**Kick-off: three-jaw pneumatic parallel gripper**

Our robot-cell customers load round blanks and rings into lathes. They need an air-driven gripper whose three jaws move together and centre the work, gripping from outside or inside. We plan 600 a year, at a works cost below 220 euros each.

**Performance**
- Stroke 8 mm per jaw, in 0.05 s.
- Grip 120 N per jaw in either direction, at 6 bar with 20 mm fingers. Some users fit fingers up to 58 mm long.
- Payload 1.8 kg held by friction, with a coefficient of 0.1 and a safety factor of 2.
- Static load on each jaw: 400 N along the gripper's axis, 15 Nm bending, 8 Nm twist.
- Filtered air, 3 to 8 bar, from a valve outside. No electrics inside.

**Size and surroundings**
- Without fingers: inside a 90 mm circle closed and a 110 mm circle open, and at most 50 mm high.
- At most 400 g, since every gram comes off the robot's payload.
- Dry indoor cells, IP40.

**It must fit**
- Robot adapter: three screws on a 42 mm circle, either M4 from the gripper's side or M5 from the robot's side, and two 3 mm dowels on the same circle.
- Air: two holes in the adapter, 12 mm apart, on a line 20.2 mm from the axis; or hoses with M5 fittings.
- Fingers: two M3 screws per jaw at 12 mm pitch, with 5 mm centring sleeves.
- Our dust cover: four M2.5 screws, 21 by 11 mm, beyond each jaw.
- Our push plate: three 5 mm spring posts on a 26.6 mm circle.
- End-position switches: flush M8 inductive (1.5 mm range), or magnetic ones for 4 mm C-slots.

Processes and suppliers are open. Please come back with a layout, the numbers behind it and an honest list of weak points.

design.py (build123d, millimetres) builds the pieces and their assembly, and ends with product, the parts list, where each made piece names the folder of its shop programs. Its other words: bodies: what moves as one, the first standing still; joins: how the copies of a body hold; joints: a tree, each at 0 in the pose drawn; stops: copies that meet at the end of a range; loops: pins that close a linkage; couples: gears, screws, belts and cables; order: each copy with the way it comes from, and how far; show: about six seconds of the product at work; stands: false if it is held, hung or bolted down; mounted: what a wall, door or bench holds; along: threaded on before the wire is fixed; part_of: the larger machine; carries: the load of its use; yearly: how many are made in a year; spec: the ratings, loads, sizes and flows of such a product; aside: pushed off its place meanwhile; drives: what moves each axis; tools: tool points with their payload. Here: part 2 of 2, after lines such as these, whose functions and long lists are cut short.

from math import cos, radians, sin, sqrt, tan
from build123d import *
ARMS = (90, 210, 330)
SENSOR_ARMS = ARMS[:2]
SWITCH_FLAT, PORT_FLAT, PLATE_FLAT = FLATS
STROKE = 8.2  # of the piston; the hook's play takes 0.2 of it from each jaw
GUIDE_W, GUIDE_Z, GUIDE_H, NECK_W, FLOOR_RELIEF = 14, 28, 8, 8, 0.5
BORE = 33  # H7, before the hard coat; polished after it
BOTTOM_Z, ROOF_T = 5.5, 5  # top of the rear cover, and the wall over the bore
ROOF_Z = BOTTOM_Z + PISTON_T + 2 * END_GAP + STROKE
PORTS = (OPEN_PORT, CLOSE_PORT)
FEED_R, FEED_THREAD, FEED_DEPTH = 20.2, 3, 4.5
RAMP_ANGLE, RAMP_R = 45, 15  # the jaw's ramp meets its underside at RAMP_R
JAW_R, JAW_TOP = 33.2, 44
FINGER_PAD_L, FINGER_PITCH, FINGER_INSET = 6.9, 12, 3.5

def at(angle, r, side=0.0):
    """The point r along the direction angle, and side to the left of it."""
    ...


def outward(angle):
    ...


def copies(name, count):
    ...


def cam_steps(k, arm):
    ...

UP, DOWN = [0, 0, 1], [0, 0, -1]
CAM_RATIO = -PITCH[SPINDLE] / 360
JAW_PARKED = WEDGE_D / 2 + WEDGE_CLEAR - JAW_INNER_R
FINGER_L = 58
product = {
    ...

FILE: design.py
    "couples": [{"follows": f"cam {k}", "drive": f"spindle {k}", "ratio": CAM_RATIO, "between": [f"Switch cam-{k}", f"Cam spindle-{k}"]} for k in (1, 2)],
    "loops": [{"between": [f"jaw {k}", "piston"], "type": "slot", "at": [*at(arm, RAMP_R - 4.2), GUIDE_Z + 2.4], "axis": [*at(arm, 0, 1), 0],
               "along": [*at(arm, sin(radians(RAMP_ANGLE))), -cos(radians(RAMP_ANGLE))]} for k, arm in enumerate(ARMS, 1)],
    # Supply: filtered air, 3 to 8 bar, from a 5/2 valve outside, through two pilot-operated check valves in the air lines (supplied, not modelled), the two bottom ports and their O-rings; the gripper has no electric part.
    # For hoses, the port plugs come out of the side ports and the feed plugs go into the bottom ports.
    # The piston pushes 513 N and pulls 483 N at 6 bar, and pulls 644 N at 8 bar.
    "drives": [{"joint": "piston", "by": ["Housing-1", "Piston-1"], "rated": 483, "peak": 644, "speed": 164}],
    "tools": [{"on": "Housing-1", "at": [0, 0, JAW_TOP], "payload_kg": 1.8}],
    "order": [
        {"put": ["Housing-1"]},
        {"group": "rod bush", "steps": [{"put": ["Rod bush-1"]}, {"put": ["Rod seal-1"], "from": DOWN, "travel": 10}]},
        {"put": ["@rod bush"], "from": DOWN, "travel": 30},
        *({"put": [f"Jaw-{k}"], "from": outward(arm), "travel": 35} for k, arm in enumerate(ARMS, 1)),
        # The jaws wait just outside the hooks' tips, and the wedge is held 11.1 +- 0.3 over its seat, with its stem in the bush.
        # A three-finger gripper closes on the finger pads: the tails pass over the tips and the lips under them, and the ramps
        # take the wedge home with the jaws. The step gives the wedge's way alone
        {"put": ["Wedge-1"], "from": UP, "travel": 40, "aside": {f"Jaw-{k}": [*at(arm, JAW_PARKED), 0] for k, arm in enumerate(ARMS, 1)}},
        {"group": "piston", "steps": [{"put": ["Piston-1"]}, {"put": ["Magnet-1"], "from": UP, "travel": 10}, {"put": ["Piston seal-1"], "from": DOWN, "travel": 10}]},
        {"put": ["@piston"], "from": DOWN, "travel": 20},
        {"put": ["Bonded seal ring-1", "Bonded seal lip-1"], "from": DOWN, "travel": 15},
        {"put": ["Piston screw-1"], "from": DOWN, "travel": 25},
        {"group": "rear cover", "steps": [{"put": ["Rear cover-1"]}, {"put": ["Cover seal-1"], "from": UP, "travel": 10}]},
        {"put": ["@rear cover"], "from": DOWN, "travel": 15},
        {"put": copies("Rear screw", 3), "from": DOWN, "travel": 15},
        {"put": ["Top cover-1"], "from": UP, "travel": 15},
        {"put": copies("Cover screw", 6), "from": UP, "travel": 15},
        *(step for k, arm in enumerate(SENSOR_ARMS, 1) for step in cam_steps(k, arm)),
        {"put": ["Blank block-1"], "from": outward(ARMS[2]), "travel": 10},
        {"put": ["Lock washer-5", "Lock washer-6"], "from": outward(ARMS[2]), "travel": 10},
        {"put": ["Block screw-5", "Block screw-6"], "from": outward(ARMS[2]), "travel": 15},
        {"put": copies("Plug washer", 2), "from": outward(PORT_FLAT), "travel": 15},
        {"put": copies("Port plug", 2), "from": outward(PORT_FLAT), "travel": 15},
        {"put": copies("Feed plug", 2), "from": DOWN, "travel": 10},
        {"put": copies("Feed seal", 2), "from": DOWN, "travel": 10},
        {"put": copies("Seat plug", 2), "from": DOWN, "travel": 30},
        {"put": ["Nameplate-1"], "from": outward(PLATE_FLAT), "travel": 15},
    ],
    "show": [{"move": {"piston": STROKE}, "seconds": 1.2}, {"move": {"piston": 0}, "seconds": 1.2}, {"move": {"piston": STROKE}, "seconds": 0.6},
             {"move": {"piston": STROKE / 2}, "seconds": 1.2}, {"move": {"piston": STROKE}, "seconds": 0.6}, {"move": {"piston": 0}, "seconds": 1.2}],
    "stands": False,
    "mounted": ["Housing-1"],
    "part_of": "industrial robot",
    "carries": [{"on": [jaw], "newtons": 400} for jaw in copies("Jaw", 3)],
    "spec": {
        "grams": 325,
        "size": [None, None, JAW_TOP],
        "ip": 40,
        "mates": [["Housing-1", "PCD 42"], ["Housing-1", "M5"], ["Jaw-1", "M3"]],
        "work": [{"drive": "piston", "by": "fluid", "out": f"jaw {k}", "travel": STROKE, "newtons": 120, "rated": 483} for k in (1, 2, 3)],
        "loads": [{"in": "Housing-1", "bar": 8}, {"in": "Rear cover-1", "bar": 8},
                  *({"on": f"Jaw-{k}", "newtons": 180, "way": outward(arm), "at": [*at(arm, JAW_R - FINGER_INSET), JAW_TOP]} for k, arm in enumerate(ARMS, 1)),
                  *({"on": "Jaw-3", "newtons": round(15000 / FINGER_L), "way": outward(ARMS[2] + turn), "at": [*at(ARMS[2], JAW_R - FINGER_INSET), JAW_TOP + FINGER_L]} for turn in (0, 90)),
                  {"on": "Jaw-3", "newtons": round(8000 / FINGER_L), "way": outward(ARMS[2]), "at": [*at(ARMS[2], JAW_R - FINGER_INSET, FINGER_L), JAW_TOP]}],
        "flows": [{"of": "air", "bar": 8, "in": [*at(PORT_FLAT, FEED_R, side), 1], "out": [*at(PORT_FLAT, BORE / 2 - 4, side), z], "open": {"piston": STROKE / 2}, "bore": 1.2}
                  for (side, _, _), z in zip(PORTS, (BOTTOM_Z + 1, ROOF_Z - 1))],
    },
}
